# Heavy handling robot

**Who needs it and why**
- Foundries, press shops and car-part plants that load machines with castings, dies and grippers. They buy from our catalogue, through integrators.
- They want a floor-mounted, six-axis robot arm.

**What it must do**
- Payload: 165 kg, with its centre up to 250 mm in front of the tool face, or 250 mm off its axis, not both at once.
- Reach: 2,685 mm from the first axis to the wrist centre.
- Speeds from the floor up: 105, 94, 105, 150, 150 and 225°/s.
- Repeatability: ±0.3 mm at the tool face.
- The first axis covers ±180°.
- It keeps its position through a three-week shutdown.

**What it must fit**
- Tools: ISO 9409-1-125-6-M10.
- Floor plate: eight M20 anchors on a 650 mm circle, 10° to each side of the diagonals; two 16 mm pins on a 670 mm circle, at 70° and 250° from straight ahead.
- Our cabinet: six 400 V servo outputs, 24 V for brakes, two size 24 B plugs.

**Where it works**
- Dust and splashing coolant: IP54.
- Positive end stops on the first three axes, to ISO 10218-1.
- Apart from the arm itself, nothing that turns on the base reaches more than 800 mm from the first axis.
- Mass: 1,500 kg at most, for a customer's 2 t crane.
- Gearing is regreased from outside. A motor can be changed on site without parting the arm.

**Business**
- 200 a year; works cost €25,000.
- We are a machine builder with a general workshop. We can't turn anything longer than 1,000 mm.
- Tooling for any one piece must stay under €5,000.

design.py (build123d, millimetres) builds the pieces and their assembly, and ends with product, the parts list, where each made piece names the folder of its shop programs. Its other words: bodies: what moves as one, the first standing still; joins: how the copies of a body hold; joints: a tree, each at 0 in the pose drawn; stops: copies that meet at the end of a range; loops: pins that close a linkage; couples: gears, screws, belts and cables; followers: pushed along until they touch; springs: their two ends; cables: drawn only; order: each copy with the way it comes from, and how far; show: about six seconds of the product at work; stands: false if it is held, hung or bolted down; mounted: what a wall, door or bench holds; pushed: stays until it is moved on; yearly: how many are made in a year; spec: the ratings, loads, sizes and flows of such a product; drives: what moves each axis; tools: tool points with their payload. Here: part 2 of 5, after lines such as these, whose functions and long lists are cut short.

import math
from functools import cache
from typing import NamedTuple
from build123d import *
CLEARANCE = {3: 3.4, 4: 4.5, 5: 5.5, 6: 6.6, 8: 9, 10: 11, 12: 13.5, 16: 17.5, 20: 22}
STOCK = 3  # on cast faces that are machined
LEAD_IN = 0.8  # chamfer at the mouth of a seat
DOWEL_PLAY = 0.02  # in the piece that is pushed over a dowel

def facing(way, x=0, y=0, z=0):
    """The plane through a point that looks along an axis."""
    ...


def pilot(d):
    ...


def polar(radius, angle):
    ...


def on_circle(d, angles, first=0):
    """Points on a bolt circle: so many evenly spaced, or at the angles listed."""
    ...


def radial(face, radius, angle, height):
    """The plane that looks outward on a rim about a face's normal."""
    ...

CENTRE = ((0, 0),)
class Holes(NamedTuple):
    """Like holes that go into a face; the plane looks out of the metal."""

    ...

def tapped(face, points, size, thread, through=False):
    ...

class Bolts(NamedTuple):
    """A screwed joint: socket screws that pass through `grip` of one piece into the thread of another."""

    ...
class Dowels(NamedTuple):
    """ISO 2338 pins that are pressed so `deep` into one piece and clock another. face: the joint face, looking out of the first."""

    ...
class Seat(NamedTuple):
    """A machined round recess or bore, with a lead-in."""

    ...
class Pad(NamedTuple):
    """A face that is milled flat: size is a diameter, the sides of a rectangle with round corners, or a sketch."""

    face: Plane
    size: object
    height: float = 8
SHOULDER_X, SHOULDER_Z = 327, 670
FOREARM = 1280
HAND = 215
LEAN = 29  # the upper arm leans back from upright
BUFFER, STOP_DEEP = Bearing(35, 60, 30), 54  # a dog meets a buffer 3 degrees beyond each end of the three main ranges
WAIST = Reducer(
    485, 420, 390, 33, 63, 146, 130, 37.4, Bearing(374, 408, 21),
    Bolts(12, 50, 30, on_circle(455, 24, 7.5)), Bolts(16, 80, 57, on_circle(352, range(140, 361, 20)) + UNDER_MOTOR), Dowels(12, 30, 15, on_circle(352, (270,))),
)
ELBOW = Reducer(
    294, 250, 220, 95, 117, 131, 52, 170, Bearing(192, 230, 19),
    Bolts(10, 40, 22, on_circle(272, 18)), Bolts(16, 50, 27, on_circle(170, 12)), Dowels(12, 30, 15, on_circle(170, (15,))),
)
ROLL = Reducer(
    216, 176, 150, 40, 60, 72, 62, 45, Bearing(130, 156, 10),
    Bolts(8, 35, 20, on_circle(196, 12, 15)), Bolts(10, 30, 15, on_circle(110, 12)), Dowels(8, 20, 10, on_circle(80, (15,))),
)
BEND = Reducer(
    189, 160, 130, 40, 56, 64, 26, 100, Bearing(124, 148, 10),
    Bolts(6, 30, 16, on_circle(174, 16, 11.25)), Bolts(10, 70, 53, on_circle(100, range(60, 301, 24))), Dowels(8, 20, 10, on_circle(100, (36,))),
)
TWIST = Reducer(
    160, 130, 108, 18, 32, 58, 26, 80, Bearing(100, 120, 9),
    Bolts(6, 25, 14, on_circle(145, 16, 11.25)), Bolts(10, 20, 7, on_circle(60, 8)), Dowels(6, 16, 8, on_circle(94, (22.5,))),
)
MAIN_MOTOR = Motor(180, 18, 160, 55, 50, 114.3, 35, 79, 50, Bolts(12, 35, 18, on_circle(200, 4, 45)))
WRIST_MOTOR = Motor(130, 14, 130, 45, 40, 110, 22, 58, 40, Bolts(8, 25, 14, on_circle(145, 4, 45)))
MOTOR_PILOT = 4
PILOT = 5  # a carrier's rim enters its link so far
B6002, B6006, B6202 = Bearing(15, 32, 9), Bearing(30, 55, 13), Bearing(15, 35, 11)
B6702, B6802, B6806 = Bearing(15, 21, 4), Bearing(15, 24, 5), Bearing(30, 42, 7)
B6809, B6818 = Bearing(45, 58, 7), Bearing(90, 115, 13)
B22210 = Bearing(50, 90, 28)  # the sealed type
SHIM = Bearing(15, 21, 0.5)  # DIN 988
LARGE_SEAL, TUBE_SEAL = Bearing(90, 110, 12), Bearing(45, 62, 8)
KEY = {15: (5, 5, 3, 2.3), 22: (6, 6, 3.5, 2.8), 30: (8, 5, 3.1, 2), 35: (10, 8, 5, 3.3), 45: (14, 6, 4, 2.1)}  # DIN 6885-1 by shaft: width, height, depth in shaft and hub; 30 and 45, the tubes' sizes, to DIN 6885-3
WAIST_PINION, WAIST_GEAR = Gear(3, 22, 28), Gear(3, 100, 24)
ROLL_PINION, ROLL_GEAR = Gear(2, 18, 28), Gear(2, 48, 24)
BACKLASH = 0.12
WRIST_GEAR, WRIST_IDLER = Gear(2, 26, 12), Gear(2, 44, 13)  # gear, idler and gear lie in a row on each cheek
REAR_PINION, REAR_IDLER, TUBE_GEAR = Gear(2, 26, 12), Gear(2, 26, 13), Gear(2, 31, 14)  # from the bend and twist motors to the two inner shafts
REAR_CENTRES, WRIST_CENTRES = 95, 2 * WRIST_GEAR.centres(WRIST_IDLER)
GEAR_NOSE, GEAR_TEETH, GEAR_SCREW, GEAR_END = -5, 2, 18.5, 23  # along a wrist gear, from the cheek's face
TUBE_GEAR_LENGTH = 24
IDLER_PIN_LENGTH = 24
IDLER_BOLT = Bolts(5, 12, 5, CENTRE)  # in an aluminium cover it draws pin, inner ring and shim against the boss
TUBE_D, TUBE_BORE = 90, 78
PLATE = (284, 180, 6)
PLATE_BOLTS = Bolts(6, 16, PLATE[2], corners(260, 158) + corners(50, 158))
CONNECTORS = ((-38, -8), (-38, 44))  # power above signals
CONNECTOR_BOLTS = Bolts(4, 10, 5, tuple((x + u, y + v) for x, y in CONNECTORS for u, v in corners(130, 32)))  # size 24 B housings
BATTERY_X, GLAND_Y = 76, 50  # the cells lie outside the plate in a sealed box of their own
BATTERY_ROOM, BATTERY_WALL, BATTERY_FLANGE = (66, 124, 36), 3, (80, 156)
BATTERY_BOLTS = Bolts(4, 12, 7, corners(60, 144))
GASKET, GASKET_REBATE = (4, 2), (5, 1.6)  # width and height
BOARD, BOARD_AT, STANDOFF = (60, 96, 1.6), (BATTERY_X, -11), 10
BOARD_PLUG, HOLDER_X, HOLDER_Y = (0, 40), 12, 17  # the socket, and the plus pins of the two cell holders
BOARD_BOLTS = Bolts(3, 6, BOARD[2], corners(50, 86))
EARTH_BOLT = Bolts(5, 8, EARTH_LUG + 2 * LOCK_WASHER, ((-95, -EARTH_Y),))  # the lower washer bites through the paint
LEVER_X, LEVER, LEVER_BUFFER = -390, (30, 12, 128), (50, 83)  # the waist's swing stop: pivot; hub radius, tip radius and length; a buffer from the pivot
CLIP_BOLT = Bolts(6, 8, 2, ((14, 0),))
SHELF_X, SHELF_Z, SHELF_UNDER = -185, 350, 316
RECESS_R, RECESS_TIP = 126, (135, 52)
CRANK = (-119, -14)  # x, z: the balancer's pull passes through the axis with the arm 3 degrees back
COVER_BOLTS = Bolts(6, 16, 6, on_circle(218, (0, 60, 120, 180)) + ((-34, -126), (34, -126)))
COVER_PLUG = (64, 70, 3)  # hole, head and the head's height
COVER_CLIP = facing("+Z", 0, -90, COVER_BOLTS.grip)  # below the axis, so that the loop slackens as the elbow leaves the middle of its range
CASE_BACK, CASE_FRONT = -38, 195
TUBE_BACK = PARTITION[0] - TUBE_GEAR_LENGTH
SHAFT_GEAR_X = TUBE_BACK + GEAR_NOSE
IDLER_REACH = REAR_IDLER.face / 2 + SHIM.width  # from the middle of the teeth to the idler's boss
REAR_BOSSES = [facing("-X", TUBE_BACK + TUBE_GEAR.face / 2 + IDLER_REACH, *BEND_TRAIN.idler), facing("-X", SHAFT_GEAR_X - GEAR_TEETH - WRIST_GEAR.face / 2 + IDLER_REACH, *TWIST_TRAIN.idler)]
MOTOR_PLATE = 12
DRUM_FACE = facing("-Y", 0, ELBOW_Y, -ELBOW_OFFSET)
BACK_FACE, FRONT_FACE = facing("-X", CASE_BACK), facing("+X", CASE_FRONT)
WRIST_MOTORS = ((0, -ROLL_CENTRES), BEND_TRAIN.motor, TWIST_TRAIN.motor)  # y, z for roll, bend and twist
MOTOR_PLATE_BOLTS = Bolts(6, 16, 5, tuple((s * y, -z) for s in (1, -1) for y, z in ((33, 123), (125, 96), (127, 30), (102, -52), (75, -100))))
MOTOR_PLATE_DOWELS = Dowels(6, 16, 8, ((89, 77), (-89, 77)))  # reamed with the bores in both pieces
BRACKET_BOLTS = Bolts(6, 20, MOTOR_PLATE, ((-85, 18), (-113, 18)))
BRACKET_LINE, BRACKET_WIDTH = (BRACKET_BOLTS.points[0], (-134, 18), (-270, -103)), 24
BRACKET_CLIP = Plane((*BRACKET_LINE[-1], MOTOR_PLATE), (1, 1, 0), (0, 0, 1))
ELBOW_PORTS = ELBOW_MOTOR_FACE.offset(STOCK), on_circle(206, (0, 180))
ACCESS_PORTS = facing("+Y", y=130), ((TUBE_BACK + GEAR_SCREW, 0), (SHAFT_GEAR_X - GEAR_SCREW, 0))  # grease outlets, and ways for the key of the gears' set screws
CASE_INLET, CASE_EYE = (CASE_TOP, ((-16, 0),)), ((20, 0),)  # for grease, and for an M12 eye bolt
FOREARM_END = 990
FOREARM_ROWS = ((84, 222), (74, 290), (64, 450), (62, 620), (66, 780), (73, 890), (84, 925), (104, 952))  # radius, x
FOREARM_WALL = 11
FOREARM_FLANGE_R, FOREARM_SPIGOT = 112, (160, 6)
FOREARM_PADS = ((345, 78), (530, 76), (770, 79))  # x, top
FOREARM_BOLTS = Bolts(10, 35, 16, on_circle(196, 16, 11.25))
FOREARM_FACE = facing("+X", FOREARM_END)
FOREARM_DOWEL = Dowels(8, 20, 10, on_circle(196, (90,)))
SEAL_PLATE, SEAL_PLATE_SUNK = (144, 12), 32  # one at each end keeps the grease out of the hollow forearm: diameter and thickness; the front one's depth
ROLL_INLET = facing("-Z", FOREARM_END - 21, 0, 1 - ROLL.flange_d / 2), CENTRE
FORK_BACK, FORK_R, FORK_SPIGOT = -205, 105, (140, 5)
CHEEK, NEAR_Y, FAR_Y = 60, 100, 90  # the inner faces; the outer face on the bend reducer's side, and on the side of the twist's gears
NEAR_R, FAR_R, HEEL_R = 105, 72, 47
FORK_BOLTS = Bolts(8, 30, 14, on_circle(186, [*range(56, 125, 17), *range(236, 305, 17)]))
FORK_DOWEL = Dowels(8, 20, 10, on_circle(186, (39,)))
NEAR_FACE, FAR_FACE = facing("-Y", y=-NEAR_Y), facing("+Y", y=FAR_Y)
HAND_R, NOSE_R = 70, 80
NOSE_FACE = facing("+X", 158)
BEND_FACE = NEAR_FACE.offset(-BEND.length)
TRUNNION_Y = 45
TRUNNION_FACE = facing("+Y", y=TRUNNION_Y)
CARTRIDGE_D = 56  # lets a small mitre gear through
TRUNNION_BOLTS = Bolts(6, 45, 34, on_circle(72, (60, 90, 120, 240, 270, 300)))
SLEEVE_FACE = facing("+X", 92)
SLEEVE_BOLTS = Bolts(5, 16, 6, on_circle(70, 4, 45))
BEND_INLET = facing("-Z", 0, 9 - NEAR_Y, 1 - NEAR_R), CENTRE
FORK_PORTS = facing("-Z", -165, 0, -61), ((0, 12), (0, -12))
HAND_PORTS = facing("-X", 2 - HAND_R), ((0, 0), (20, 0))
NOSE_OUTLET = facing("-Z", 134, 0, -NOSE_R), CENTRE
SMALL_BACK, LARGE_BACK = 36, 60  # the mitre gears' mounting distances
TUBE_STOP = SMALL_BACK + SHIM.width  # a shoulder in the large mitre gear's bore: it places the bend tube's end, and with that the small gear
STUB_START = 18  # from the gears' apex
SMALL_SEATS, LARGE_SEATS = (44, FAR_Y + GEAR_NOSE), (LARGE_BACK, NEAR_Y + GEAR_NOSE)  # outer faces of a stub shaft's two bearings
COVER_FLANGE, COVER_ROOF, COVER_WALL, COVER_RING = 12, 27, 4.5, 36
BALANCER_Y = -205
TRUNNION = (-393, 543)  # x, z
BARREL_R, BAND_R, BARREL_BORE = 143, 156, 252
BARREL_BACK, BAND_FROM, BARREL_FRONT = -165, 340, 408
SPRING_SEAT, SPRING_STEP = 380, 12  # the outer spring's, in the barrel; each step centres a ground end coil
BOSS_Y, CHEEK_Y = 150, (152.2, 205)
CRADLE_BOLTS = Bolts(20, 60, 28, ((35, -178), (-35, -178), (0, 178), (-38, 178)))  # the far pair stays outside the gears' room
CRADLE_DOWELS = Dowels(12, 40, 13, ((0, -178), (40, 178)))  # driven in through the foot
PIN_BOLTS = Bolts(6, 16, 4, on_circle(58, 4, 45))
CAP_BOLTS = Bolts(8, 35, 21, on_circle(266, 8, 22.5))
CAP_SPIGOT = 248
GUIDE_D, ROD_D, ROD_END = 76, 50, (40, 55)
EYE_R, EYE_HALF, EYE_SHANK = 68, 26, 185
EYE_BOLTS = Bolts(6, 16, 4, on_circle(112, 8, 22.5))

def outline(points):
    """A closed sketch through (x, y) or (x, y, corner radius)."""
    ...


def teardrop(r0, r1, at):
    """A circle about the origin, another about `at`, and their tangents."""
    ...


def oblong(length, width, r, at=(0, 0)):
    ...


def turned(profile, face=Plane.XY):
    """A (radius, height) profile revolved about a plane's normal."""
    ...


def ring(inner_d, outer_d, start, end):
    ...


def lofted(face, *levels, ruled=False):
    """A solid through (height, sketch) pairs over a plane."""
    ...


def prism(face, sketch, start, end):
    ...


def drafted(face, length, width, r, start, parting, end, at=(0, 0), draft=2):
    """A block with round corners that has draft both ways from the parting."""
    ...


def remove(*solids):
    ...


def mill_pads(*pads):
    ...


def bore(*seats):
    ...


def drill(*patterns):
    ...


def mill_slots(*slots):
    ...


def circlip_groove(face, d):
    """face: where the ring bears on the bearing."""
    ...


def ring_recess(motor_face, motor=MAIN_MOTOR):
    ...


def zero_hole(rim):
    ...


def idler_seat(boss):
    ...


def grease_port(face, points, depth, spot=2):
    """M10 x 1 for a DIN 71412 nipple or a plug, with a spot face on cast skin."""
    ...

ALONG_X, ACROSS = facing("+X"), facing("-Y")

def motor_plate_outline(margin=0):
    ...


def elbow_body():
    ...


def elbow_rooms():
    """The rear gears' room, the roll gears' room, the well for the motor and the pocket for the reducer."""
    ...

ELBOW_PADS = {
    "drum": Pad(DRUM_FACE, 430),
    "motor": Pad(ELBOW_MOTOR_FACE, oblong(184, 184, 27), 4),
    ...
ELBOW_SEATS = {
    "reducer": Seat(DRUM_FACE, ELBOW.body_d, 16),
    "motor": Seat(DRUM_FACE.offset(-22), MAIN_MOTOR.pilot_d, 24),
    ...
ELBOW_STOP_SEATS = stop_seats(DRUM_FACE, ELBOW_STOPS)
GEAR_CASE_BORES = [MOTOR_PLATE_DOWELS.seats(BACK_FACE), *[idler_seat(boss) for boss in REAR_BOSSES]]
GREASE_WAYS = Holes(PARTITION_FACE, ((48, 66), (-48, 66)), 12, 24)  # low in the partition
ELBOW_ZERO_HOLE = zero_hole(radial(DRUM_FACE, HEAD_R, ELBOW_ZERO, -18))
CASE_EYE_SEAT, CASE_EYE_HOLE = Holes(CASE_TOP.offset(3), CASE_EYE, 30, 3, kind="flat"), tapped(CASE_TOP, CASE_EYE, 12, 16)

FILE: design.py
ELBOW_HOLES = [
    ELBOW.case.threads(DRUM_FACE),
    MAIN_MOTOR.bolts.threads(DRUM_FACE.offset(-22), 24),
    MOTOR_PLATE_BOLTS.threads(BACK_FACE),
    FOREARM_BOLTS.threads(FRONT_FACE),
    FOREARM_DOWEL.seats(FRONT_FACE),
    *grease_port(*ELBOW_PORTS, 25, 0),
    *grease_port(*CASE_INLET, 30, 3),
    CASE_EYE_SEAT,
    CASE_EYE_HOLE,
    *grease_port(*ACCESS_PORTS, 18, 6),
]


def make_elbow_housing():
    with BuildPart() as housing:
        add(elbow_body())
        remove(*elbow_rooms())
        mill_pads(*ELBOW_PADS.values())
        bore(*ELBOW_SEATS.values(), *ELBOW_STOP_SEATS)
        drill(*ELBOW_HOLES, *GEAR_CASE_BORES, GREASE_WAYS, ELBOW_ZERO_HOLE)
    return housing.part


# ---------------------------------------------------------------- forearm
def forearm_profile(inset, before, after):
    rows = [(r - inset, x) for r, x in FOREARM_ROWS[: -2 if inset else None]]
    with BuildSketch() as flat:
        with BuildLine():
            Spline(*rows)
            Polyline(rows[-1], *after, *before, rows[0])
        make_face()
    return turned(flat.face(), ALONG_X)


@cache
def forearm_body():
    r, back, end = ROLL.flange_d / 2, CASE_FRONT - FOREARM_SPIGOT[1], FOREARM_END
    with BuildPart() as body:
        add(forearm_profile(0, [(0, back - 2), (83, back - 2), (86, CASE_FRONT - 2), (FOREARM_FLANGE_R, CASE_FRONT - 2), (FOREARM_FLANGE_R, CASE_FRONT + 17.5), (88, CASE_FRONT + 19.5)], [(r, end - 30), (r, end + 2), (0, end + 2)]))
        for x, top in FOREARM_PADS:
            add(drafted(ACROSS, 56, 34, 5, -24, 0, 24, (x, top - 15)))
    return body.part


@cache
def forearm_room():
    back = CASE_FRONT - 14
    return forearm_profile(FOREARM_WALL, [(0, back), (68, back), (68, CASE_FRONT + 10)], [(68, 925), (69, FOREARM_END - SEAL_PLATE_SUNK), (80, FOREARM_END - SEAL_PLATE_SUNK), (80, FOREARM_END + 8), (0, FOREARM_END + 8)])


FOREARM_TOPS = [Pad(facing("+Z", x, 0, top), (64, 56), 4) for x, top in FOREARM_PADS]
FOREARM_SEAT = Seat(FOREARM_FACE, ROLL.body_d, 14)
SEAL_PLATE_SEATS = [Seat(face, *SEAL_PLATE) for face in (facing("-X", CASE_FRONT - FOREARM_SPIGOT[1]), FOREARM_FACE.offset(-SEAL_PLATE_SUNK))]
FOREARM_HEAD_SEAT = 176  # the front of the flange is turned down to this for the screws' heads
FOREARM_HOLES = [
    Holes(facing("-X", CASE_FRONT), FOREARM_BOLTS.points, CLEARANCE[FOREARM_BOLTS.size], FOREARM_BOLTS.grip + 1),
    FOREARM_DOWEL.sockets(FRONT_FACE, FOREARM_BOLTS.grip + 1),
    ROLL.case.threads(FOREARM_FACE),
    *[tapped(pad.face, ((-16, 0), (16, 0)), 6, 8) for pad in FOREARM_TOPS],
    *grease_port(*ROLL_INLET, 30),
    zero_hole(radial(FOREARM_FACE, ROLL.flange_d / 2, 90, -15)),
]


def make_forearm():
    r, long = pilot(FOREARM_SPIGOT[0]) / 2, FOREARM_SPIGOT[1]
    with BuildPart() as forearm:
        add(forearm_body())
        remove(forearm_room())
        remove(turned([(0, -long), (r - LEAD_IN, -long), (r, LEAD_IN - long), (r, 0), (120, 0), (120, -15), (0, -15)], FRONT_FACE))
        remove(FRONT_FACE * ring(FOREARM_HEAD_SEAT, 240, FOREARM_BOLTS.grip, FOREARM_BOLTS.grip + 4))
        mill_pads(Pad(FOREARM_FACE, 230), *FOREARM_TOPS)
        bore(FOREARM_SEAT, *SEAL_PLATE_SEATS)
        drill(*FOREARM_HOLES)
    return forearm.part


# ---------------------------------------------------------------- wrist fork and hand housing
HEEL = (-WRIST_CENTRES, 0)


@cache
def fork_body():
    inner, high = CHEEK, NEAR_R + 5
    with BuildPart() as cheeks:
        for way, s, r, outer in (("-Y", -1, NEAR_R, NEAR_Y), ("+Y", 1, FAR_R, FAR_Y)):
            add(lofted(facing(way), (inner - 1, teardrop(r, 53, HEEL)), (outer + 6, teardrop(r, HEEL_R, HEEL))))
            remove(prism(ALONG_X, outline([(s * (outer + 4.5), 0), (s * (outer + 2), high), (s * 120, high), (s * 120, -high), (s * (outer + 2), -high)]), -210, high))  # draft from the parting
        remove(prism(ALONG_X, outline([(inner, 0), (inner + 2.5, high), (-inner - 2.5, high), (-inner, 0), (-inner - 2.5, -high), (inner + 2.5, -high)]), -210, high))
    with BuildPart() as body:
        add(turned([(0, FORK_BACK - 2), (FORK_R, FORK_BACK - 2), (FORK_R, FORK_BACK + 15.5, 2), (80, FORK_BACK + 17.5, 5), (66, -160, 30), (44, -135), (0, -135)], ALONG_X))
        add(turned([(0, -inner - 8), (50, -inner - 8), (54, -inner - 2), (54, inner + 2), (50, inner + 8), (0, inner + 8)], facing("-Y", HEEL[0])))
        add(cheeks.part)
        add(drafted(Plane.XY, 36, 168, 4, -34, 0, 34, (FORK_BACK + 28, 0)))  # web between the heels and the flange
    return body.part


@cache
def fork_rooms():
    with BuildPart() as gears:
        add(prism(ACROSS, outline([(FORK_BACK - 8, 43), (HEEL[0] + 43, 43, 42), (HEEL[0] + 43, -43, 42), (FORK_BACK - 8, -43)]), 3 - SMALL_SEATS[0], LARGE_SEATS[0] - 2))
        fillet([e for e in gears.edges() if abs((e % 0.5).Y) < 0.1 and (e @ 0.5).X > FORK_BACK], 12)
    far, near, flange = [d / 2 - 4 for d in (LARGE_SEAL.outer, BEND.body_d, BEND.flange_d + 1)]
    step = STOCK - BEND_FLANGE_FACE.origin.Y
    return [gears.part, turned([(0, -FAR_Y - 8), (far, -FAR_Y - 8), (far, 0), (near, 0), (near, step), (flange, step), (flange, NEAR_Y + 8), (0, NEAR_Y + 8)], ACROSS)]


COVER_LAND = 5.5  # from a cover's edge to its screws and dowels


def on_flanks(r, *shares):
    """Points on both straight sides of a cover, each a share of the way from its head to its heel."""
    turn = math.degrees(math.acos((HEEL_R - r) / WRIST_CENTRES))
    head, heel = Vector(polar(r - COVER_LAND, turn)), Vector(HEEL) + Vector(polar(HEEL_R - COVER_LAND, turn))
    return tuple((p.X, s * p.Y) for p in [head + (heel - head) * share for share in shares] for s in (1, -1))


def cover_bolts(r):
    heel = tuple((HEEL[0] + x, y) for x, y in on_circle(2 * (HEEL_R - COVER_LAND), (145, 215)))
    return Bolts(4, 20, COVER_FLANGE - 1, on_circle(2 * (r - COVER_LAND), range(-100, 101, 40)) + on_flanks(r, 0.25, 0.8) + heel)


def cover_dowels(r):
    return Dowels(5, 12, 6, on_flanks(r, 0.6))


NEAR_HEEL, FAR_HEEL = facing("-Y", HEEL[0], -NEAR_Y), facing("+Y", HEEL[0], FAR_Y)
BEND_FLANGE_FACE = BEND_FACE.offset(BEND.flange_from)
FORK_PADS = {"back": Pad(facing("-X", FORK_BACK), 220), "near": Pad(facing("-Y", -38, -NEAR_Y), (302, 230), 6), "far": Pad(facing("+Y", -54, FAR_Y), (270, 164), 6)}
FORK_SEATS = {
    "spigot": Seat(FORK_PADS["back"].face, FORK_SPIGOT[0], FORK_SPIGOT[1] + 1),
    "flange": Seat(NEAR_FACE, BEND.flange_d + 1, BEND.length - BEND.flange_from),
    "reducer": Seat(BEND_FLANGE_FACE, BEND.body_d, 17),
    "large stub": Seat(NEAR_HEEL, B6806.outer, NEAR_Y - LARGE_SEATS[0]),
    "bearing": Seat(FAR_FACE, B6818.tight_seat, B6818.width),
    "seal": Seat(FAR_FACE.offset(-B6818.width), LARGE_SEAL.outer, LARGE_SEAL.width + 1),
    "small stub": Seat(FAR_HEEL, B6002.outer, FAR_Y - SMALL_SEATS[0]),
}
FORK_HEAD_SEAT = 171  # the front of the flange is milled down to this for the screws' heads
FORK_GROOVES = [(NEAR_HEEL.offset(GEAR_NOSE), B6806.outer), (FAR_HEEL.offset(GEAR_NOSE), B6002.outer)]
FORK_HOLES = [
    Holes(FAR_HEEL, CENTRE, 27, 52, kind="flat"),
    Holes(NEAR_HEEL, CENTRE, 38, 45, kind="flat"),
    *[Holes(heel, ((30, 0),), 9, 52) for heel in (NEAR_HEEL, FAR_HEEL)],  # grease ways from the mitre gears' room to both covers
    FORK_DOWEL.sockets(facing("+X", FORK_BACK), FORK_BOLTS.grip + 1),
    Holes(FORK_PADS["back"].face, FORK_BOLTS.points, CLEARANCE[FORK_BOLTS.size], FORK_BOLTS.grip + 1),
    BEND.case.threads(BEND_FLANGE_FACE, 17),
    cover_bolts(NEAR_R).threads(NEAR_FACE),
    cover_bolts(FAR_R).threads(FAR_FACE),
    cover_dowels(NEAR_R).seats(NEAR_FACE),
    cover_dowels(FAR_R).seats(FAR_FACE),
    *grease_port(*FORK_PORTS, 19, 13),
    *grease_port(*BEND_INLET, 10),
    zero_hole(facing("+Z", 0, CHEEK + 10, FAR_R)),
]


def make_wrist_fork():
    with BuildPart() as fork:
        add(fork_body())
        remove(*fork_rooms())
        mill_pads(*FORK_PADS.values())
        bore(*FORK_SEATS.values())
        remove(facing("+X", FORK_BACK) * ring(FORK_HEAD_SEAT, 220, FORK_BOLTS.grip, FORK_BOLTS.grip + 4))
        for face, d in FORK_GROOVES:
            circlip_groove(face, d)
        drill(*FORK_HOLES)
    return fork.part


@cache
def hand_body():
    nose = NOSE_FACE.origin.X
    with BuildPart() as body:
        add(turned([(0, -47), (HAND_R, -47, 2), (HAND_R, 43, 2), (0, 43)], ACROSS))
        add(turned([(0, 10), (40, 10), (55, 55, 60), (57, 110, 8), (NOSE_R, 126, 6), (NOSE_R, nose + 2), (0, nose + 2)], ALONG_X))
    return body.part


@cache
def hand_room():
    nose, ledge = NOSE_FACE.origin.X + 8, SLEEVE_FACE.origin.X + STOCK
    with BuildPart() as room:
        add(turned([(0, -30), (29, -30, 12), (29, 34), (25, 38), (25, ledge), (43, ledge), (45, 133), (62, 133), (62, nose), (0, nose)], ALONG_X))
    return room.part


HAND_PADS = {"nose": Pad(NOSE_FACE, 2 * NOSE_R + 6), "ledge": Pad(SLEEVE_FACE, 84, 4), "near": Pad(BEND_FACE.offset(PILOT), BEND.body_d + 6, 18), "far": Pad(TRUNNION_FACE, 2 * HAND_R + 4, 14)}
HAND_SEATS = {
    "reducer": Seat(NOSE_FACE, TWIST.body_d, TWIST.length - TWIST.flange_to + 2),
    "sleeve": Seat(SLEEVE_FACE, CARTRIDGE_D, 58),
    "trunnion": Seat(TRUNNION_FACE, CARTRIDGE_D, 39),
    "carrier": Seat(BEND_FACE.offset(PILOT), BEND.carrier_d, PILOT),
}
HAND_SLOT = BEND.dowel.slot(-BEND_FACE)
HAND_HOLES = [
    TWIST.case.threads(NOSE_FACE),
    SLEEVE_BOLTS.threads(SLEEVE_FACE),
    TRUNNION_BOLTS.threads(TRUNNION_FACE),
    BEND.carrier.threads(BEND_FACE),
    Holes(BEND_FACE, CENTRE, 9, 10),  # grease way to the bend reducer
    *grease_port(*HAND_PORTS, 42, 3),
    *grease_port(*NOSE_OUTLET, 19, 0),
    zero_hole(facing("+Z", 0, 30, HAND_R)),
    zero_hole(facing("+Z", 148, 0, NOSE_R)),
]


def make_hand_housing():
    with BuildPart() as housing:
        add(hand_body())
        remove(hand_room())
        mill_pads(*HAND_PADS.values())
        bore(*HAND_SEATS.values())
        mill_slots(HAND_SLOT)
        drill(*HAND_HOLES)
    return housing.part


# ---------------------------------------------------------------- balancer barrel, cradle and rod eye
@cache
def barrel_body():
    with BuildPart() as body:
        add(turned([(0, BARREL_BACK - 2), (BARREL_R, BARREL_BACK - 2), (BARREL_R, BAND_FROM - 22, 20), (BAND_R, BAND_FROM, 10), (BAND_R, BARREL_FRONT + 2, 8), (0, BARREL_FRONT + 2)], ALONG_X))
        for way in ("-Y", "+Y"):
            add(turned([(0, 120), (54, 120), (42, BOSS_Y + STOCK), (0, BOSS_Y + STOCK)], facing(way)))
        add(lofted(ACROSS, *[(y, Pos(112, BARREL_R + 24) * teardrop(r, r + 20, (0, -45))) for y, r in ((-10, 23), (0, 24), (10, 23))], ruled=True))  # lifting eye
    return body.part


@cache
def barrel_room():
    r, seat = BARREL_BORE / 2, SPRING_SEAT
    return turned([(0, BARREL_BACK - 8), (121, BARREL_BACK - 8), (121, BARREL_BACK + 24), (r, BARREL_BACK + 36), (r, seat, 5), (90, seat), (89, seat - SPRING_STEP), (63, seat - SPRING_STEP), (62, seat - 2 * SPRING_STEP), (35, seat - 2 * SPRING_STEP), (35, BARREL_FRONT + 8), (0, BARREL_FRONT + 8)], ALONG_X)


CAP_FACE, GUIDE_FACE = facing("-X", BARREL_BACK), facing("+X", BARREL_FRONT)
BARREL_BOSSES = [Pad(facing("-Y", y=-BOSS_Y), 96, 4), Pad(facing("+Y", y=BOSS_Y), 96, 4)]
BARREL_SEATS = {"cap": Seat(CAP_FACE, CAP_SPIGOT, 34), "guide": Seat(GUIDE_FACE, GUIDE_D, 53), "near": Seat(BARREL_BOSSES[0].face, 44, 28), "far": Seat(BARREL_BOSSES[1].face, 44, 28)}
BARREL_HOLES = [CAP_BOLTS.threads(CAP_FACE), Holes(facing("-Y", 112, -11, BARREL_R + 24), CENTRE, 20, 22)]


def make_balancer_barrel():
    with BuildPart() as barrel:
        add(barrel_body())
        remove(barrel_room())
        mill_pads(Pad(CAP_FACE, 300), Pad(GUIDE_FACE, 320), *BARREL_BOSSES)
        bore(*BARREL_SEATS.values())
        drill(*BARREL_HOLES)
    return barrel.part


def cradle_side(inset):
    """The cheek's outline about the trunnion."""
    foot = SHELF_Z - TRUNNION[1]
    with BuildSketch() as side:
        add(outline([(-118.3, 254.4, 44), (3, foot + 22, 80), (113, foot - 5.8, 60), (279, foot - 5.8, 8), (277, foot + 42, 14), (148, foot + 52, 130)]))
        if inset:
            offset(amount=-inset)
    return side.face()


@cache
def cradle_body():
    half = CHEEK_Y[1] - 2
    with BuildPart() as body:
        add(lofted(ACROSS, (-half, cradle_side(4)), (0, cradle_side(0)), (half, cradle_side(4)), ruled=True))
        for way in ("-Y", "+Y"):
            add(turned([(0, half - 2), (38, half - 2), (36, CHEEK_Y[1] + STOCK), (0, CHEEK_Y[1] + STOCK)], facing(way)))
    return body.part


@cache
def cradle_room():
    half, beam = CHEEK_Y[0] + 3, SHELF_Z - TRUNNION[1] + 34
    with BuildPart() as room:
        add(prism(ALONG_X, outline([(-half, 70), (-half, beam, 70), (half, beam, 70), (half, 70)]), -70, 310))
        for way in ("-Y", "+Y"):
            remove(turned([(0, CHEEK_Y[0] - 2), (30, CHEEK_Y[0] - 2), (34, half + 1), (0, half + 1)], facing(way)))
    return room.part


CRADLE_FOOT = facing("+Z", SHELF_X - TRUNNION[0], 0, SHELF_Z - TRUNNION[1])
CRADLE_PADS = {
    "foot": Pad(facing("-Z", 163, 0, CRADLE_FOOT.origin.Z), (250, 430)),
    "near": Pad(facing("-Y", y=-CHEEK_Y[1]), 80, 4),
    "far": Pad(facing("+Y", y=CHEEK_Y[1]), 80, 4),
    "near inside": Pad(facing("+Y", y=-CHEEK_Y[0]), 80, 4),
    "far inside": Pad(facing("-Y", y=CHEEK_Y[0]), 80, 4),
}
CRADLE_SEATS = {side: Seat(CRADLE_PADS[side].face, 40, 56) for side in ("near", "far")}
CRADLE_SLOT = CRADLE_DOWELS.slot(CRADLE_FOOT, 23)
CRADLE_HOLES = [
    *CRADLE_BOLTS.clearance(CRADLE_FOOT, 40),
    CRADLE_DOWELS.first.sockets(CRADLE_FOOT, 56),
    Holes(CRADLE_FOOT.offset(48), CRADLE_DOWELS.points[1:], 15, 26, kind="flat"),  # the second pin's way down to its slot
    *[PIN_BOLTS.threads(seat.face) for seat in CRADLE_SEATS.values()],
]


def make_balancer_cradle():
    with BuildPart() as cradle:
        add(cradle_body())
        remove(cradle_room())
        mill_pads(*CRADLE_PADS.values())
        bore(*CRADLE_SEATS.values())
        mill_slots(CRADLE_SLOT)
        drill(*CRADLE_HOLES)
    return cradle.part


@cache
def eye_body():
    with BuildPart() as body:
        add(turned([(0, -EYE_HALF), (EYE_R - 1, -EYE_HALF, 5), (EYE_R, 0), (EYE_R - 1, EYE_HALF + STOCK), (0, EYE_HALF + STOCK)], ACROSS))
        with BuildPart(mode=Mode.ADD):
            for x, across, high in ((-EYE_SHANK - STOCK, 31, 31), (-145, 30, 32), (-90, 27, 38), (-40, 22, 52)):
                with BuildSketch(facing("+X", x)):
                    Ellipse(across, high + 0.5)
            loft()
        remove(turned([(0, -EYE_HALF - 1), (38, -EYE_HALF - 1), (36, 0), (38, EYE_HALF + 4), (0, EYE_HALF + 4)], ACROSS))
    return body.part


EYE_FACE, SHANK_FACE = facing("-Y", y=-EYE_HALF), facing("-X", -EYE_SHANK)
EYE_PADS = {"cover": Pad(EYE_FACE, 140, 4), "shank": Pad(SHANK_FACE, 70)}
EYE_SEATS = {"bearing": Seat(EYE_FACE, B22210.outer, EYE_HALF + B22210.width / 2), "way": Seat(facing("-Y", y=B22210.width / 2), 80, 16), "rod": Seat(SHANK_FACE, ROD_END[0], ROD_END[1] + 3)}
ROD_PIN = (16, 60, 26)  # diameter, length, from the rod's shoulder
EYE_HOLES = [EYE_BOLTS.threads(EYE_FACE), Holes(facing("-Y", ROD_PIN[2] - EYE_SHANK, -32), CENTRE, ROD_PIN[0], 64, kind="ream")]


def make_rod_eye():
    with BuildPart() as eye:
        add(eye_body())
        mill_pads(*EYE_PADS.values())
        bore(*EYE_SEATS.values())
        drill(*EYE_HOLES)
    return eye.part


# ---------------------------------------------------------------- the wrist's covers: each carries the idler of its gear train
MIDDLE = (HEEL[0] / 2, 0)
COVER_BOSS = facing("-Z", MIDDLE[0], 0, GEAR_TEETH + WRIST_GEAR.face / 2 + IDLER_REACH)
COVER_PAD, COVER_SEAT = Pad(COVER_BOSS, 36, 4), idler_seat(COVER_BOSS)
COVER_PIN_END = -COVER_BOSS.offset(WRIST_IDLER.face + SHIM.width - IDLER_PIN_LENGTH)
COVER_OUTLET = facing("+Z", z=COVER_RING), CENTRE
NEAR_COVER, FAR_COVER = (NEAR_R, 88), (FAR_R, 53)  # outside radius; recess, which clears the reducer's back or the bearing's inner ring


def round_gears(more):
    with BuildSketch() as flat:
        add(teardrop(52 + more, WRIST_IDLER.tip + 3 + more, MIDDLE))
        add(Pos(*MIDDLE) * teardrop(WRIST_IDLER.tip + 3 + more, WRIST_GEAR.tip + 3 + more, MIDDLE))
    return flat.face()


def wrist_cover_body(r):
    top = COVER_ROOF + COVER_WALL
    with BuildPart() as body:
        add(lofted(Plane.XY, (-2, teardrop(r, HEEL_R, HEEL)), (COVER_FLANGE, teardrop(r - 0.5, HEEL_R - 0.5, HEEL))))
        fillet(body.edges().group_by(Axis.Z)[-1], 2)
        add(lofted(Plane.XY, (COVER_FLANGE - 2, round_gears(COVER_WALL - 0.5)), (top, round_gears(COVER_WALL - 1.2))))
        fillet(body.edges().group_by(Axis.Z)[-1], 5)
        add(turned([(38, top - 2), (50, top - 2), (48, COVER_RING, 1), (40, COVER_RING, 1)]))  # ring on the axis
        add(turned([(0, top - 2), (12, top - 2), (10, COVER_RING, 1), (0, COVER_RING)]))  # boss for the plug
    return body.part


def wrist_cover_room(recess_r):
    with BuildPart() as room:
        add(lofted(Plane.XY, (-3, round_gears(0)), (COVER_ROOF, round_gears(-1))))
        fillet(room.edges().group_by(Axis.Z)[-1], 2)
        add(turned([(0, -3), (recess_r + 0.5, -3), (recess_r, 7), (0, 7)]))
        remove(turned([(0, -14), (17, -14), (15, 2), (0, 2)], COVER_BOSS))
    return room.part


def wrist_cover_holes(r):
    return [*cover_bolts(r).clearance(Plane.XY, 2), cover_dowels(r).sockets(Plane.XY), *IDLER_BOLT.clearance(COVER_PIN_END, 1), *grease_port(*COVER_OUTLET, 10, 0)]


def wrist_cover(r, recess_r):
    with BuildPart() as cover:
        add(wrist_cover_body(r))
        remove(wrist_cover_room(recess_r))
        split(bisect_by=Plane.XY)
        mill_pads(COVER_PAD)
        drill(COVER_SEAT, *wrist_cover_holes(r))
    return cover.part


def make_bend_gear_cover():
    return wrist_cover(*NEAR_COVER)


def make_twist_gear_cover():
    return wrist_cover(*FAR_COVER)


# ================================================================ plates
TOP_OF_PLATE = Plane.XY.offset(PLATE[2])
BOARD_POSTS = tuple((BOARD_AT[0] + x, BOARD_AT[1] + y) for x, y in BOARD_BOLTS.points)
BATTERY_FACE = facing("+Z", BATTERY_X, 0, PLATE[2])
PLATE_HOLES = [
    *[tapped(TOP_OF_PLATE, points, size, PLATE[2], True) for points, size in ((CONNECTOR_BOLTS.points, 4), (BOARD_POSTS, 3))],
    EARTH_BOLT.threads(facing("-Z"), PLATE[2]),
    BATTERY_BOLTS.threads(BATTERY_FACE, PLATE[2]),
    Holes(BATTERY_FACE, ((0, GLAND_Y),), 10.5, PLATE[2], 12, PLATE[2], 1.5),  # M12 x 1.5, for a cable gland to EN 62444
]


def connector_plate_blank():
    with BuildSketch() as flat:
        RectangleRounded(*PLATE[:2], 12)
        with Locations(*CONNECTORS):
            RectangleRounded(112, 35, 2, mode=Mode.SUBTRACT)  # panel cut-out of a size 24 B housing
        with Locations(*PLATE_BOLTS.points):
            Circle(CLEARANCE[PLATE_BOLTS.size] / 2, mode=Mode.SUBTRACT)
    return flat.face()


def make_connector_plate():
    with BuildPart() as plate:
        extrude(connector_plate_blank(), PLATE[2])
        drill(*PLATE_HOLES)
    return plate.part


def battery_outline(more):
    length, width, _ = BATTERY_ROOM
    return oblong(length + 2 * more, width + 2 * more, 5 + more)


def make_battery_box():
    high, (rebate, deep) = BATTERY_ROOM[2], GASKET_REBATE
    with BuildPart() as box:
        extrude(battery_outline(BATTERY_WALL), high + BATTERY_WALL)
        fillet(box.edges().group_by(Axis.Z)[-1], BATTERY_WALL)
        extrude(oblong(*BATTERY_FLANGE, 8), BATTERY_BOLTS.grip)
        extrude(battery_outline(0), high, mode=Mode.SUBTRACT)
        extrude(battery_outline(rebate), deep, mode=Mode.SUBTRACT)
        drill(*BATTERY_BOLTS.clearance(Plane.XY))
    return box.part


def battery_gasket_blank():
    with BuildSketch() as flat:
        add(battery_outline(GASKET[0]))
        add(battery_outline(0), mode=Mode.SUBTRACT)
    return flat.face()


def make_battery_gasket():
    with BuildPart() as gasket:
        extrude(battery_gasket_blank(), GASKET[1])
    return gasket.part


ELBOW_COVER_HOLES = [CLIP_BOLT.threads(COVER_CLIP, COVER_BOLTS.grip)]


def elbow_cover_blank():
    with BuildSketch() as flat:
        add(teardrop(RECESS_R - 8, RECESS_TIP[1] - 8, (0, -RECESS_TIP[0])))
        split(bisect_by=Plane.XZ.offset(144), keep=Keep.BOTTOM)
        fillet(flat.vertices().group_by(Axis.Y)[0], 15)
        Circle(COVER_PLUG[0] / 2, mode=Mode.SUBTRACT)
        with Locations(*COVER_BOLTS.points):
            Circle(CLEARANCE[COVER_BOLTS.size] / 2, mode=Mode.SUBTRACT)
    return flat.face()


def make_elbow_cover():
    with BuildPart() as cover:
        extrude(elbow_cover_blank(), COVER_BOLTS.grip, dir=(0, 0, 1))
        drill(*ELBOW_COVER_HOLES)
    return cover.part


MOTOR_WAY = 62  # lets a pinion through
MOTOR_PLATE_SEATS = [Seat(facing("+Z", y, -z, MOTOR_PLATE), WRIST_MOTOR.pilot_d, MOTOR_PILOT + 1, 0) for y, z in WRIST_MOTORS]
MOTOR_PLATE_RECESSES = [ring_recess(seat.face, WRIST_MOTOR) for seat in MOTOR_PLATE_SEATS]
MOTOR_PLATE_SOCKETS = Holes(Plane.XY.offset(MOTOR_PLATE), MOTOR_PLATE_DOWELS.points, MOTOR_PLATE_DOWELS.d + DOWEL_PLAY, MOTOR_PLATE, kind="ream")
MOTOR_PLATE_HOLES = [*MOTOR_PLATE_BOLTS.clearance(Plane.XY, MOTOR_PLATE - MOTOR_PLATE_BOLTS.grip), *[WRIST_MOTOR.bolts.threads(seat.face, MOTOR_PLATE) for seat in MOTOR_PLATE_SEATS], BRACKET_BOLTS.threads(Plane.XY.offset(MOTOR_PLATE), MOTOR_PLATE)]


def motor_plate_blank():
    with BuildSketch() as flat:
        add(motor_plate_outline())
        with Locations(*[(y, -z) for y, z in WRIST_MOTORS]):
            Circle(MOTOR_WAY / 2, mode=Mode.SUBTRACT)
    return flat.face()


def make_motor_plate():
    with BuildPart() as plate:
        extrude(motor_plate_blank(), MOTOR_PLATE, dir=(0, 0, 1))
        bore(*MOTOR_PLATE_SEATS)
        mill_pads(*MOTOR_PLATE_RECESSES)
        drill(*MOTOR_PLATE_HOLES, MOTOR_PLATE_SOCKETS)
    return plate.part


BRACKET_HOLES = [*BRACKET_BOLTS.clearance(Plane.XY), CLIP_BOLT.threads(BRACKET_CLIP, MOTOR_PLATE)]


def harness_bracket_blank():
    with BuildSketch() as flat:
        for a, b in zip(BRACKET_LINE, BRACKET_LINE[1:]):
            SlotCenterPoint((Vector(a) + Vector(b)) / 2, b, BRACKET_WIDTH)
    return flat.face()


def make_harness_bracket():
    with BuildPart() as bracket:
        extrude(harness_bracket_blank(), MOTOR_PLATE, dir=(0, 0, 1))
        drill(*BRACKET_HOLES)
    return bracket.part


def make_battery_board():
    with BuildPart() as board:
        with BuildSketch():
            Rectangle(*BOARD[:2])
            with Locations(*BOARD_BOLTS.points):
                Circle(1.6, mode=Mode.SUBTRACT)
            with Locations(*[(s * HOLDER_X + x, HOLDER_Y - y) for s in (1, -1) for x, y in ((6, 2.75), (-6, 49.25))]):
                Circle(1.32, mode=Mode.SUBTRACT)  # for the cell holders' rivets
        extrude(amount=BOARD[2])
    return board.part


# ================================================================ turned pieces
class Round(NamedTuple):
    """A turned blank. From `start`, each step is (diameter, the height at which it ends); inside, 0 is solid."""

    start: float
    outside: tuple
    inside: tuple = ()
    edge: float = 0.5  # chamfer on the corners that stand out

    @property
    def end(self):
        return self.outside[-1][1]

    def side(self, inner):
        """The (radius, height) corners of the outside or of the bore, from the start on."""
        steps = (self.inside or ((0, self.end),)) if inner else self.outside
        into, points, z0 = 1 if inner else -1, [], self.start
        for k, (d, z1) in enumerate(steps):
            def stands_out(j):
                return d > 0 and self.edge > 0 and (not 0 <= j < len(steps) or into * (steps[j][0] - d) > 4 * self.edge)
            points += [(d / 2 + into * self.edge, z0), (d / 2, z0 + self.edge)] if stands_out(k - 1) else [(d / 2, z0)]
            points += [(d / 2, z1 - self.edge), (d / 2 + into * self.edge, z1)] if stands_out(k + 1) else [(d / 2, z1)]
            z0 = z1
        return points

    def solid(self):
        return turned(self.side(False) + self.side(True)[::-1])


class Keyseat(NamedTuple):
    """A closed keyway on a shaft's +x side."""

    shaft_d: int
    at: float
    length: int

    @property
    def floor(self):
        return Plane((self.shaft_d / 2 - KEY[self.shaft_d][2], 0, self.at), (0, 0, 1), (1, 0, 0))


class Hub(NamedTuple):
    """A bore with a keyway on its +x side and a set screw opposite."""

    shaft_d: int
    hub_d: float
    screw_at: float
    screw: int = 5

    @property
    def hole(self):
        return tapped(facing("-X", -self.hub_d / 2, 0, self.screw_at), CENTRE, self.screw, (self.hub_d - self.shaft_d) / 2 + 1, True)


def mill_keyseats(*seats):
    for seat in seats:
        with BuildSketch() as slot:
            SlotOverall(seat.length, KEY[seat.shaft_d][0])
        remove(prism(seat.floor, slot.face(), 0, 10))

def broach_keyway(shaft_d, start, end):
    width, _, _, deep = KEY[shaft_d]
    with Locations((0, 0, start)):
        Box(shaft_d / 2 + deep, width, end - start, align=(Align.MIN, Align.CENTER, Align.MIN), mode=Mode.SUBTRACT)


def tooth_half(module, teeth, r):
    """Half the angle, in degrees, that a 20 degree involute tooth takes at a radius."""
    pitch = module * teeth / 2

    def involute(radius):
        a = math.acos(min(1, pitch * math.cos(math.radians(20)) / radius))
        return math.tan(a) - a

    return math.degrees((math.pi * module / 2 - BACKLASH) / (2 * pitch) + involute(pitch) - involute(r))


def hob_teeth(gear, start):
    root = gear.tip - 2.25 * gear.module
    foot = max(root + 0.3, gear.module * gear.teeth / 2 * math.cos(math.radians(20)))
    radii = [foot, (foot + gear.tip) / 2, gear.tip + 0.2]
    flank = [polar(r, 180 / gear.teeth - tooth_half(gear.module, gear.teeth, r)) for r in [root, *radii]]
    other = [(x, -y) for x, y in flank]
    with BuildSketch() as gap:
        with BuildLine():
            ThreePointArc(*flank[1:])
            ThreePointArc(*other[1:])
            Polyline(flank[1], flank[0], other[0], other[1])
            Polyline(flank[3], (gear.tip + 1, 0), other[3])
        make_face()
    cutter = prism(Plane.XY, gap.face(), start, start + gear.face)
    remove(*[Rot(0, 0, 360 * (k + 0.5) / gear.teeth) * cutter for k in range(gear.teeth)])


def drilled_round(blank, holes=()):
    with BuildPart() as piece:
        add(blank.solid())
        if holes:
            drill(*holes)
    return piece.part


SLIP, TIGHT, PRESS = -0.02, 0.01, 0.06  # on a shaft: under a keyed hub, under a bearing, in a press fit

CABLE_TUBE = Round(-16, ((TUBE_D + PRESS, 0), (95, 215), (TUBE_D, 242)), ((TUBE_BORE, 242),), 1)


def make_cable_tube():
    return drilled_round(CABLE_TUBE)


STOP_PIN = Round(-STOP_DEEP, ((BUFFER.bore + PRESS, BUFFER.width), (BUFFER.bore + 7, BUFFER.width + 3)), (), LEAD_IN)


@cache
def make_stop_pin():
    return drilled_round(STOP_PIN)


LEVER_THICK = BUFFER.width - 0.4  # it swings under the head of a stop pin
LEVER_BORE = Seat(Plane.XY.offset(LEVER_THICK), BUFFER.bore + 0.2, LEVER_THICK + 0.5)


def lever_outline():
    hub_r, tip_r, length = LEVER
    return teardrop(hub_r, tip_r, (length, 0))


def lever_swing():
    """From the middle to where its flank meets a buffer."""
    hub_r, tip_r, length = LEVER
    return math.degrees(math.atan2(*LEVER_BUFFER[::-1]) + math.acos((hub_r + BUFFER.outer / 2) / math.hypot(*LEVER_BUFFER)) - math.acos((hub_r - tip_r) / length))


def make_stop_lever():  # the turret's dog throws it against either buffer, so that the waist has its whole turn and no more
    with BuildPart() as lever:
        extrude(lever_outline(), LEVER_THICK, dir=(0, 0, 1))
        bore(LEVER_BORE)
    return lever.part


WAIST_GEAR_BOLTS = Bolts(6, 30, 20, on_circle(115, 8))
WAIST_GEAR_BLANK = Round(0, ((2 * WAIST_GEAR.tip, WAIST_GEAR.face),), ((WAIST.input_d, 4), (98, WAIST_GEAR.face)))
WAIST_GEAR_HOLES = WAIST_GEAR_BOLTS.clearance(Plane.XY.offset(4))


def make_waist_gear():
    with BuildPart() as gear:
        add(WAIST_GEAR_BLANK.solid())
        drill(*WAIST_GEAR_HOLES)
        hob_teeth(WAIST_GEAR, 0)
    return gear.part


def keyed_gear(blank, hub, keyway, gear, teeth_at):
    with BuildPart() as wheel:
        add(blank.solid())
        broach_keyway(hub.shaft_d, *keyway)
        drill(hub.hole)
        hob_teeth(gear, teeth_at)
    return wheel.part


# blank, hub, the keyway's ends, teeth and where they start
WAIST_PINION_PLAN = Round(0, ((2 * WAIST_PINION.tip, WAIST_PINION.face), (56, 92)), ((35, 92),)), Hub(35, 56, 64), (0, 92), WAIST_PINION, 0
ROLL_PINION_PLAN = Round(0, ((45, 82), (30, 104), (2 * ROLL_PINION.tip, 132)), ((22, 60), (0, 132))), Hub(22, 45, 24), (0, 48), ROLL_PINION, 104
ROLL_GEAR_PLAN = Round(0, ((2 * ROLL_GEAR.tip, ROLL_GEAR.face), (66, 50)), ((B6006.tight_seat, B6006.width), (45, 50))), Hub(45, 66, 38), (0, 50), ROLL_GEAR, 0
PINION_X = CASE_BACK - MOTOR_PLATE + MOTOR_PILOT  # the bend and twist pinions sit against their motors' shoulders


def rear_pinion_plan(boss):
    hub = boss.origin.X - IDLER_REACH - REAR_PINION.face / 2 - PINION_X
    end = hub + REAR_PINION.face
    return Round(0, ((38, hub), (2 * REAR_PINION.tip, end)), ((22, end),)), Hub(22, 38, 17), (0, end), REAR_PINION, hub


BEND_PINION_PLAN, TWIST_PINION_PLAN = [rear_pinion_plan(boss) for boss in REAR_BOSSES]
TUBE_GEAR_PLAN = Round(0, ((2 * TUBE_GEAR.tip, TUBE_GEAR.face), (46, TUBE_GEAR_LENGTH - 1), (35, TUBE_GEAR_LENGTH)), ((30, TUBE_GEAR_LENGTH),), 0.3), Hub(30, 46, GEAR_SCREW), (0, TUBE_GEAR_LENGTH), TUBE_GEAR, 0
WRIST_GEAR_PLAN = Round(GEAR_NOSE, ((18, GEAR_TEETH), (2 * WRIST_GEAR.tip, GEAR_TEETH + WRIST_GEAR.face), (26, GEAR_END)), ((15, GEAR_END),), 0.3), Hub(15, 26, GEAR_SCREW, 4), (GEAR_NOSE, GEAR_END), WRIST_GEAR, GEAR_TEETH


def make_waist_pinion():
    return keyed_gear(*WAIST_PINION_PLAN)


def make_roll_pinion():
    return keyed_gear(*ROLL_PINION_PLAN)


def make_roll_gear():
    return keyed_gear(*ROLL_GEAR_PLAN)


def make_bend_pinion():
    return keyed_gear(*BEND_PINION_PLAN)


def make_twist_pinion():
    return keyed_gear(*TWIST_PINION_PLAN)


def make_tube_gear():
    return keyed_gear(*TUBE_GEAR_PLAN)


@cache
def make_wrist_gear():
    return keyed_gear(*WRIST_GEAR_PLAN)


IDLER_SHOULDER = REAR_IDLER.face - B6202.width
IDLER_PIN = Round(0, ((19, IDLER_SHOULDER), (B6202.bore + TIGHT, IDLER_PIN_LENGTH)))  # its head holds the bearing against a shim on the boss
IDLER_PIN_HOLES = [IDLER_BOLT.threads(Plane.XY.offset(IDLER_PIN.end))]


def idler_blank(gear):
    return Round(0, ((2 * gear.tip, gear.face),), ((31, IDLER_SHOULDER), (B6202.tight_seat, gear.face)), 0.3)


def idler_gear(gear):
    with BuildPart() as wheel:
        add(idler_blank(gear).solid())
        hob_teeth(gear, 0)
    return wheel.part


@cache
def make_rear_idler():
    return idler_gear(REAR_IDLER)


@cache
def make_wrist_idler():
    return idler_gear(WRIST_IDLER)


@cache
def make_idler_pin():
    return drilled_round(IDLER_PIN, IDLER_PIN_HOLES)


SEAL_PLATE_BLANK = Round(-SEAL_PLATE[1], ((SEAL_PLATE[0] + 0.1, 0),), ((50, -TUBE_SEAL.width), (TUBE_SEAL.outer, 0)), LEAD_IN)


@cache
def make_seal_plate():
    return drilled_round(SEAL_PLATE_BLANK)


def keyed_shaft(blank, keyseats):
    with BuildPart() as shaft:
        add(blank.solid())
        mill_keyseats(*keyseats)
    return shaft.part


# The three nested shafts are measured along the forearm, the stub shafts from their gears' apex
APEX = FOREARM - WRIST_CENTRES
ROLL_GEAR_X, ROLL_PINION_X = 66, -40
TUBE_FRONT = APEX - TUBE_STOP
ROLL_TUBE = Round(81, ((45 + 2 * SLIP, 1000),), ((33, 1000),)), (Keyseat(45, 99, 28), Keyseat(45, 982, 28))
BEND_TUBE_BORE = 22
BEND_TUBE = Round(TUBE_BACK, ((30, TUBE_FRONT),), ((B6802.outer, TUBE_BACK + B6802.width), (BEND_TUBE_BORE, TUBE_FRONT - B6802.width), (B6802.outer, TUBE_FRONT)), 0.3), (Keyseat(30, 14, 16), Keyseat(30, APEX - 51.5, 16))
STUB_KEY = GEAR_END - 12  # the middle of a wrist gear's key
TWIST_SHAFT = Round(SHAFT_GEAR_X - GEAR_END, ((15 + SLIP, APEX - STUB_START),), (), 0.3), (Keyseat(15, SHAFT_GEAR_X - STUB_KEY, 14), Keyseat(15, APEX - 28, 14))
STEADY_AT = (APEX / 3, 2 * APEX / 3)  # two bearings are glued on the twist shaft here, in rubber boots that press on the tube's bore, so that it can't whirl by itself
SMALL_STUB = Round(STUB_START, ((15 + SLIP, 42), (15 + TIGHT, SMALL_SEATS[0] + B6002.width), (19, SMALL_SEATS[1] - B6002.width), (15 + TIGHT, SMALL_SEATS[1]), (15 + SLIP, FAR_Y + GEAR_END))), (Keyseat(15, 28, 14), Keyseat(15, FAR_Y + STUB_KEY, 14))
MITRE_SPACER = Round(SMALL_BACK, ((19, SMALL_SEATS[0]),), ((15.1, SMALL_SEATS[0]),), 0.3)  # sets a small mitre gear's mounting distance, and leads its thrust into the bearing's inner ring
LARGE_STUB = Round(TUBE_STOP + 0.5, ((30 + SLIP, LARGE_BACK), (30 + TIGHT, LARGE_SEATS[0] + B6806.width), (34, LARGE_SEATS[1] - B6806.width), (30 + TIGHT, LARGE_SEATS[1]), (15 + SLIP, NEAR_Y + GEAR_END))), (Keyseat(30, 49, 16), Keyseat(15, NEAR_Y + STUB_KEY, 14))


def make_roll_tube():
    return keyed_shaft(*ROLL_TUBE)


def make_bend_tube():
    point = B6802.outer / 2 - 0.25
    with BuildPart() as tube:
        add(keyed_shaft(*BEND_TUBE))
        for face in (facing("-Z", z=TUBE_BACK), facing("+Z", z=TUBE_FRONT)):  # the reamed seats end in the drill's cone
            remove(turned([(0, 0), (point, 0), (0, -0.6 * point)], face.offset(-B6802.width)))
    return tube.part


def cross_hole(d, through_d, at):
    return Holes(facing("-X", -through_d / 2 - 1, 0, at), CENTRE, d, through_d + 2, kind="ream")


def make_twist_shaft():
    return keyed_shaft(*TWIST_SHAFT)


@cache
def make_small_stub_shaft():
    return keyed_shaft(*SMALL_STUB)


@cache
def make_mitre_spacer():
    return drilled_round(MITRE_SPACER)


def make_large_stub_shaft():
    return keyed_shaft(*LARGE_STUB)


SLEEVE_END = SLEEVE_FACE.origin.X + SLEEVE_BOLTS.grip
TRUNNION_BLANK = Round(38, ((pilot(CARTRIDGE_D), TRUNNION_Y), (B6818.bore + TIGHT, FAR_Y)), ((27, SMALL_SEATS[0]), (B6002.outer, FAR_Y)))
TRUNNION_HOLES = TRUNNION_BOLTS.clearance(Plane.XY.offset(TRUNNION_Y), FAR_Y - TRUNNION_Y - TRUNNION_BOLTS.grip)
SLEEVE_BLANK = Round(38, ((pilot(CARTRIDGE_D), SLEEVE_FACE.origin.X), (82, SLEEVE_END)), ((27, SMALL_SEATS[0]), (B6002.outer, SLEEVE_END)))
SLEEVE_HOLES = [*SLEEVE_BOLTS.clearance(Plane.XY.offset(SLEEVE_FACE.origin.X)), Holes(Plane.XY.offset(SLEEVE_END), on_circle(44, 2, 90), 6.8, SLEEVE_END - SLEEVE_BLANK.start)]  # grease ways past the sealed bearings


def cartridge(blank, holes):
    with BuildPart() as piece:
        add(blank.solid())
        circlip_groove(Plane.XY.offset(SMALL_SEATS[1]), B6002.outer)
        drill(*holes)
    return piece.part


def make_wrist_trunnion():
    return cartridge(TRUNNION_BLANK, TRUNNION_HOLES)


def make_bearing_sleeve():
    return cartridge(SLEEVE_BLANK, SLEEVE_HOLES)


ROLL_FLANGE_FACE = FOREARM + FORK_BACK - FOREARM_END - ROLL.flange_to
ROLL_FLANGE_TOP = ROLL_FLANGE_FACE + FORK_SPIGOT[1]
ROLL_FLANGE = Round(-14, ((2 * FORK_R, ROLL_FLANGE_FACE), (pilot(FORK_SPIGOT[0]), ROLL_FLANGE_TOP)), ((ROLL.body_d + 6, -PILOT), (ROLL.carrier_d, 0), (48, ROLL_FLANGE_TOP - B6006.width), (B6006.tight_seat, ROLL_FLANGE_TOP)), LEAD_IN)
ROLL_OUTLET = radial(Plane.XY, FORK_R, 225, 7), CENTRE  # for grease that has passed the reducer
ROLL_FLANGE_HOLES = [
    *ROLL.carrier.clearance(Plane.XY, ROLL_FLANGE_TOP - ROLL.carrier.grip),
    FORK_BOLTS.threads(Plane.XY.offset(ROLL_FLANGE_FACE)),
    FORK_DOWEL.seats(Plane.XY.offset(ROLL_FLANGE_FACE)),
    ROLL.dowel.sockets(Plane.XY),
    *grease_port(*ROLL_OUTLET, 83, 0),
    zero_hole(radial(Plane.XY, FORK_R, 90, -PILOT)),
]


def make_roll_flange():
    return drilled_round(ROLL_FLANGE, ROLL_FLANGE_HOLES)


# ISO 9409-1-125-6-M10: 160 h8 outside, pilot 80 H7, dowel hole 10 H7
TOOL_FACE = HAND - NOSE_FACE.origin.X - TWIST.flange_to
TOOL_FLANGE = Round(-9, ((160, TOOL_FACE),), ((TWIST.body_d + 6, -PILOT), (TWIST.carrier_d, 0), (0, TOOL_FACE - 8), (80, TOOL_FACE)), 1)
TWIST_OUTLET = Plane.XY.offset(TOOL_FACE - 8), CENTRE  # for grease that has passed the reducer
TOOL_FLANGE_HOLES = [
    *TWIST.carrier.clearance(Plane.XY, TOOL_FACE - 8 - TWIST.carrier.grip),
    tapped(Plane.XY.offset(TOOL_FACE), on_circle(125, 6), 10, 18),
    Holes(Plane.XY.offset(TOOL_FACE), on_circle(125, (90,)), 10, 14, kind="ream"),
    *grease_port(*TWIST_OUTLET, TOOL_FACE - 7, 0),
    TWIST.dowel.sockets(Plane.XY),
    zero_hole(radial(Plane.XY, NOSE_R, 90, 4)),
]


def make_tool_flange():
    return drilled_round(TOOL_FLANGE, TOOL_FLANGE_HOLES)


# ---------------------------------------------------------------- balancer
ARM = Pos(SHOULDER_X, 0, SHOULDER_Z) * Rot(0, -LEAN, 0)
CRADLE = Pos(TRUNNION[0], BALANCER_Y, TRUNNION[1])
CRANK_PIN_AT = (ARM * Pos(CRANK[0], BALANCER_Y, CRANK[1])).position
EYE_X = (CRANK_PIN_AT - CRADLE.position).length

CAP_TOP, CAP_EDGE_R, CAP_DEEP = 26, 18, 7
CAP_HOLES = CAP_BOLTS.clearance(Plane.XY, CAP_TOP - CAP_BOLTS.grip)


def cap_body():
    return turned([(0, -10), (CAP_SPIGOT / 2 + 2, -10), (CAP_SPIGOT / 2 + 3, -2), (BARREL_R, -2), (BARREL_R - 1, CAP_TOP, CAP_EDGE_R), (0, CAP_TOP)])


def cap_room():
    return turned([(0, -11), (116, -11), (112, 16, 8), (0, 16)])
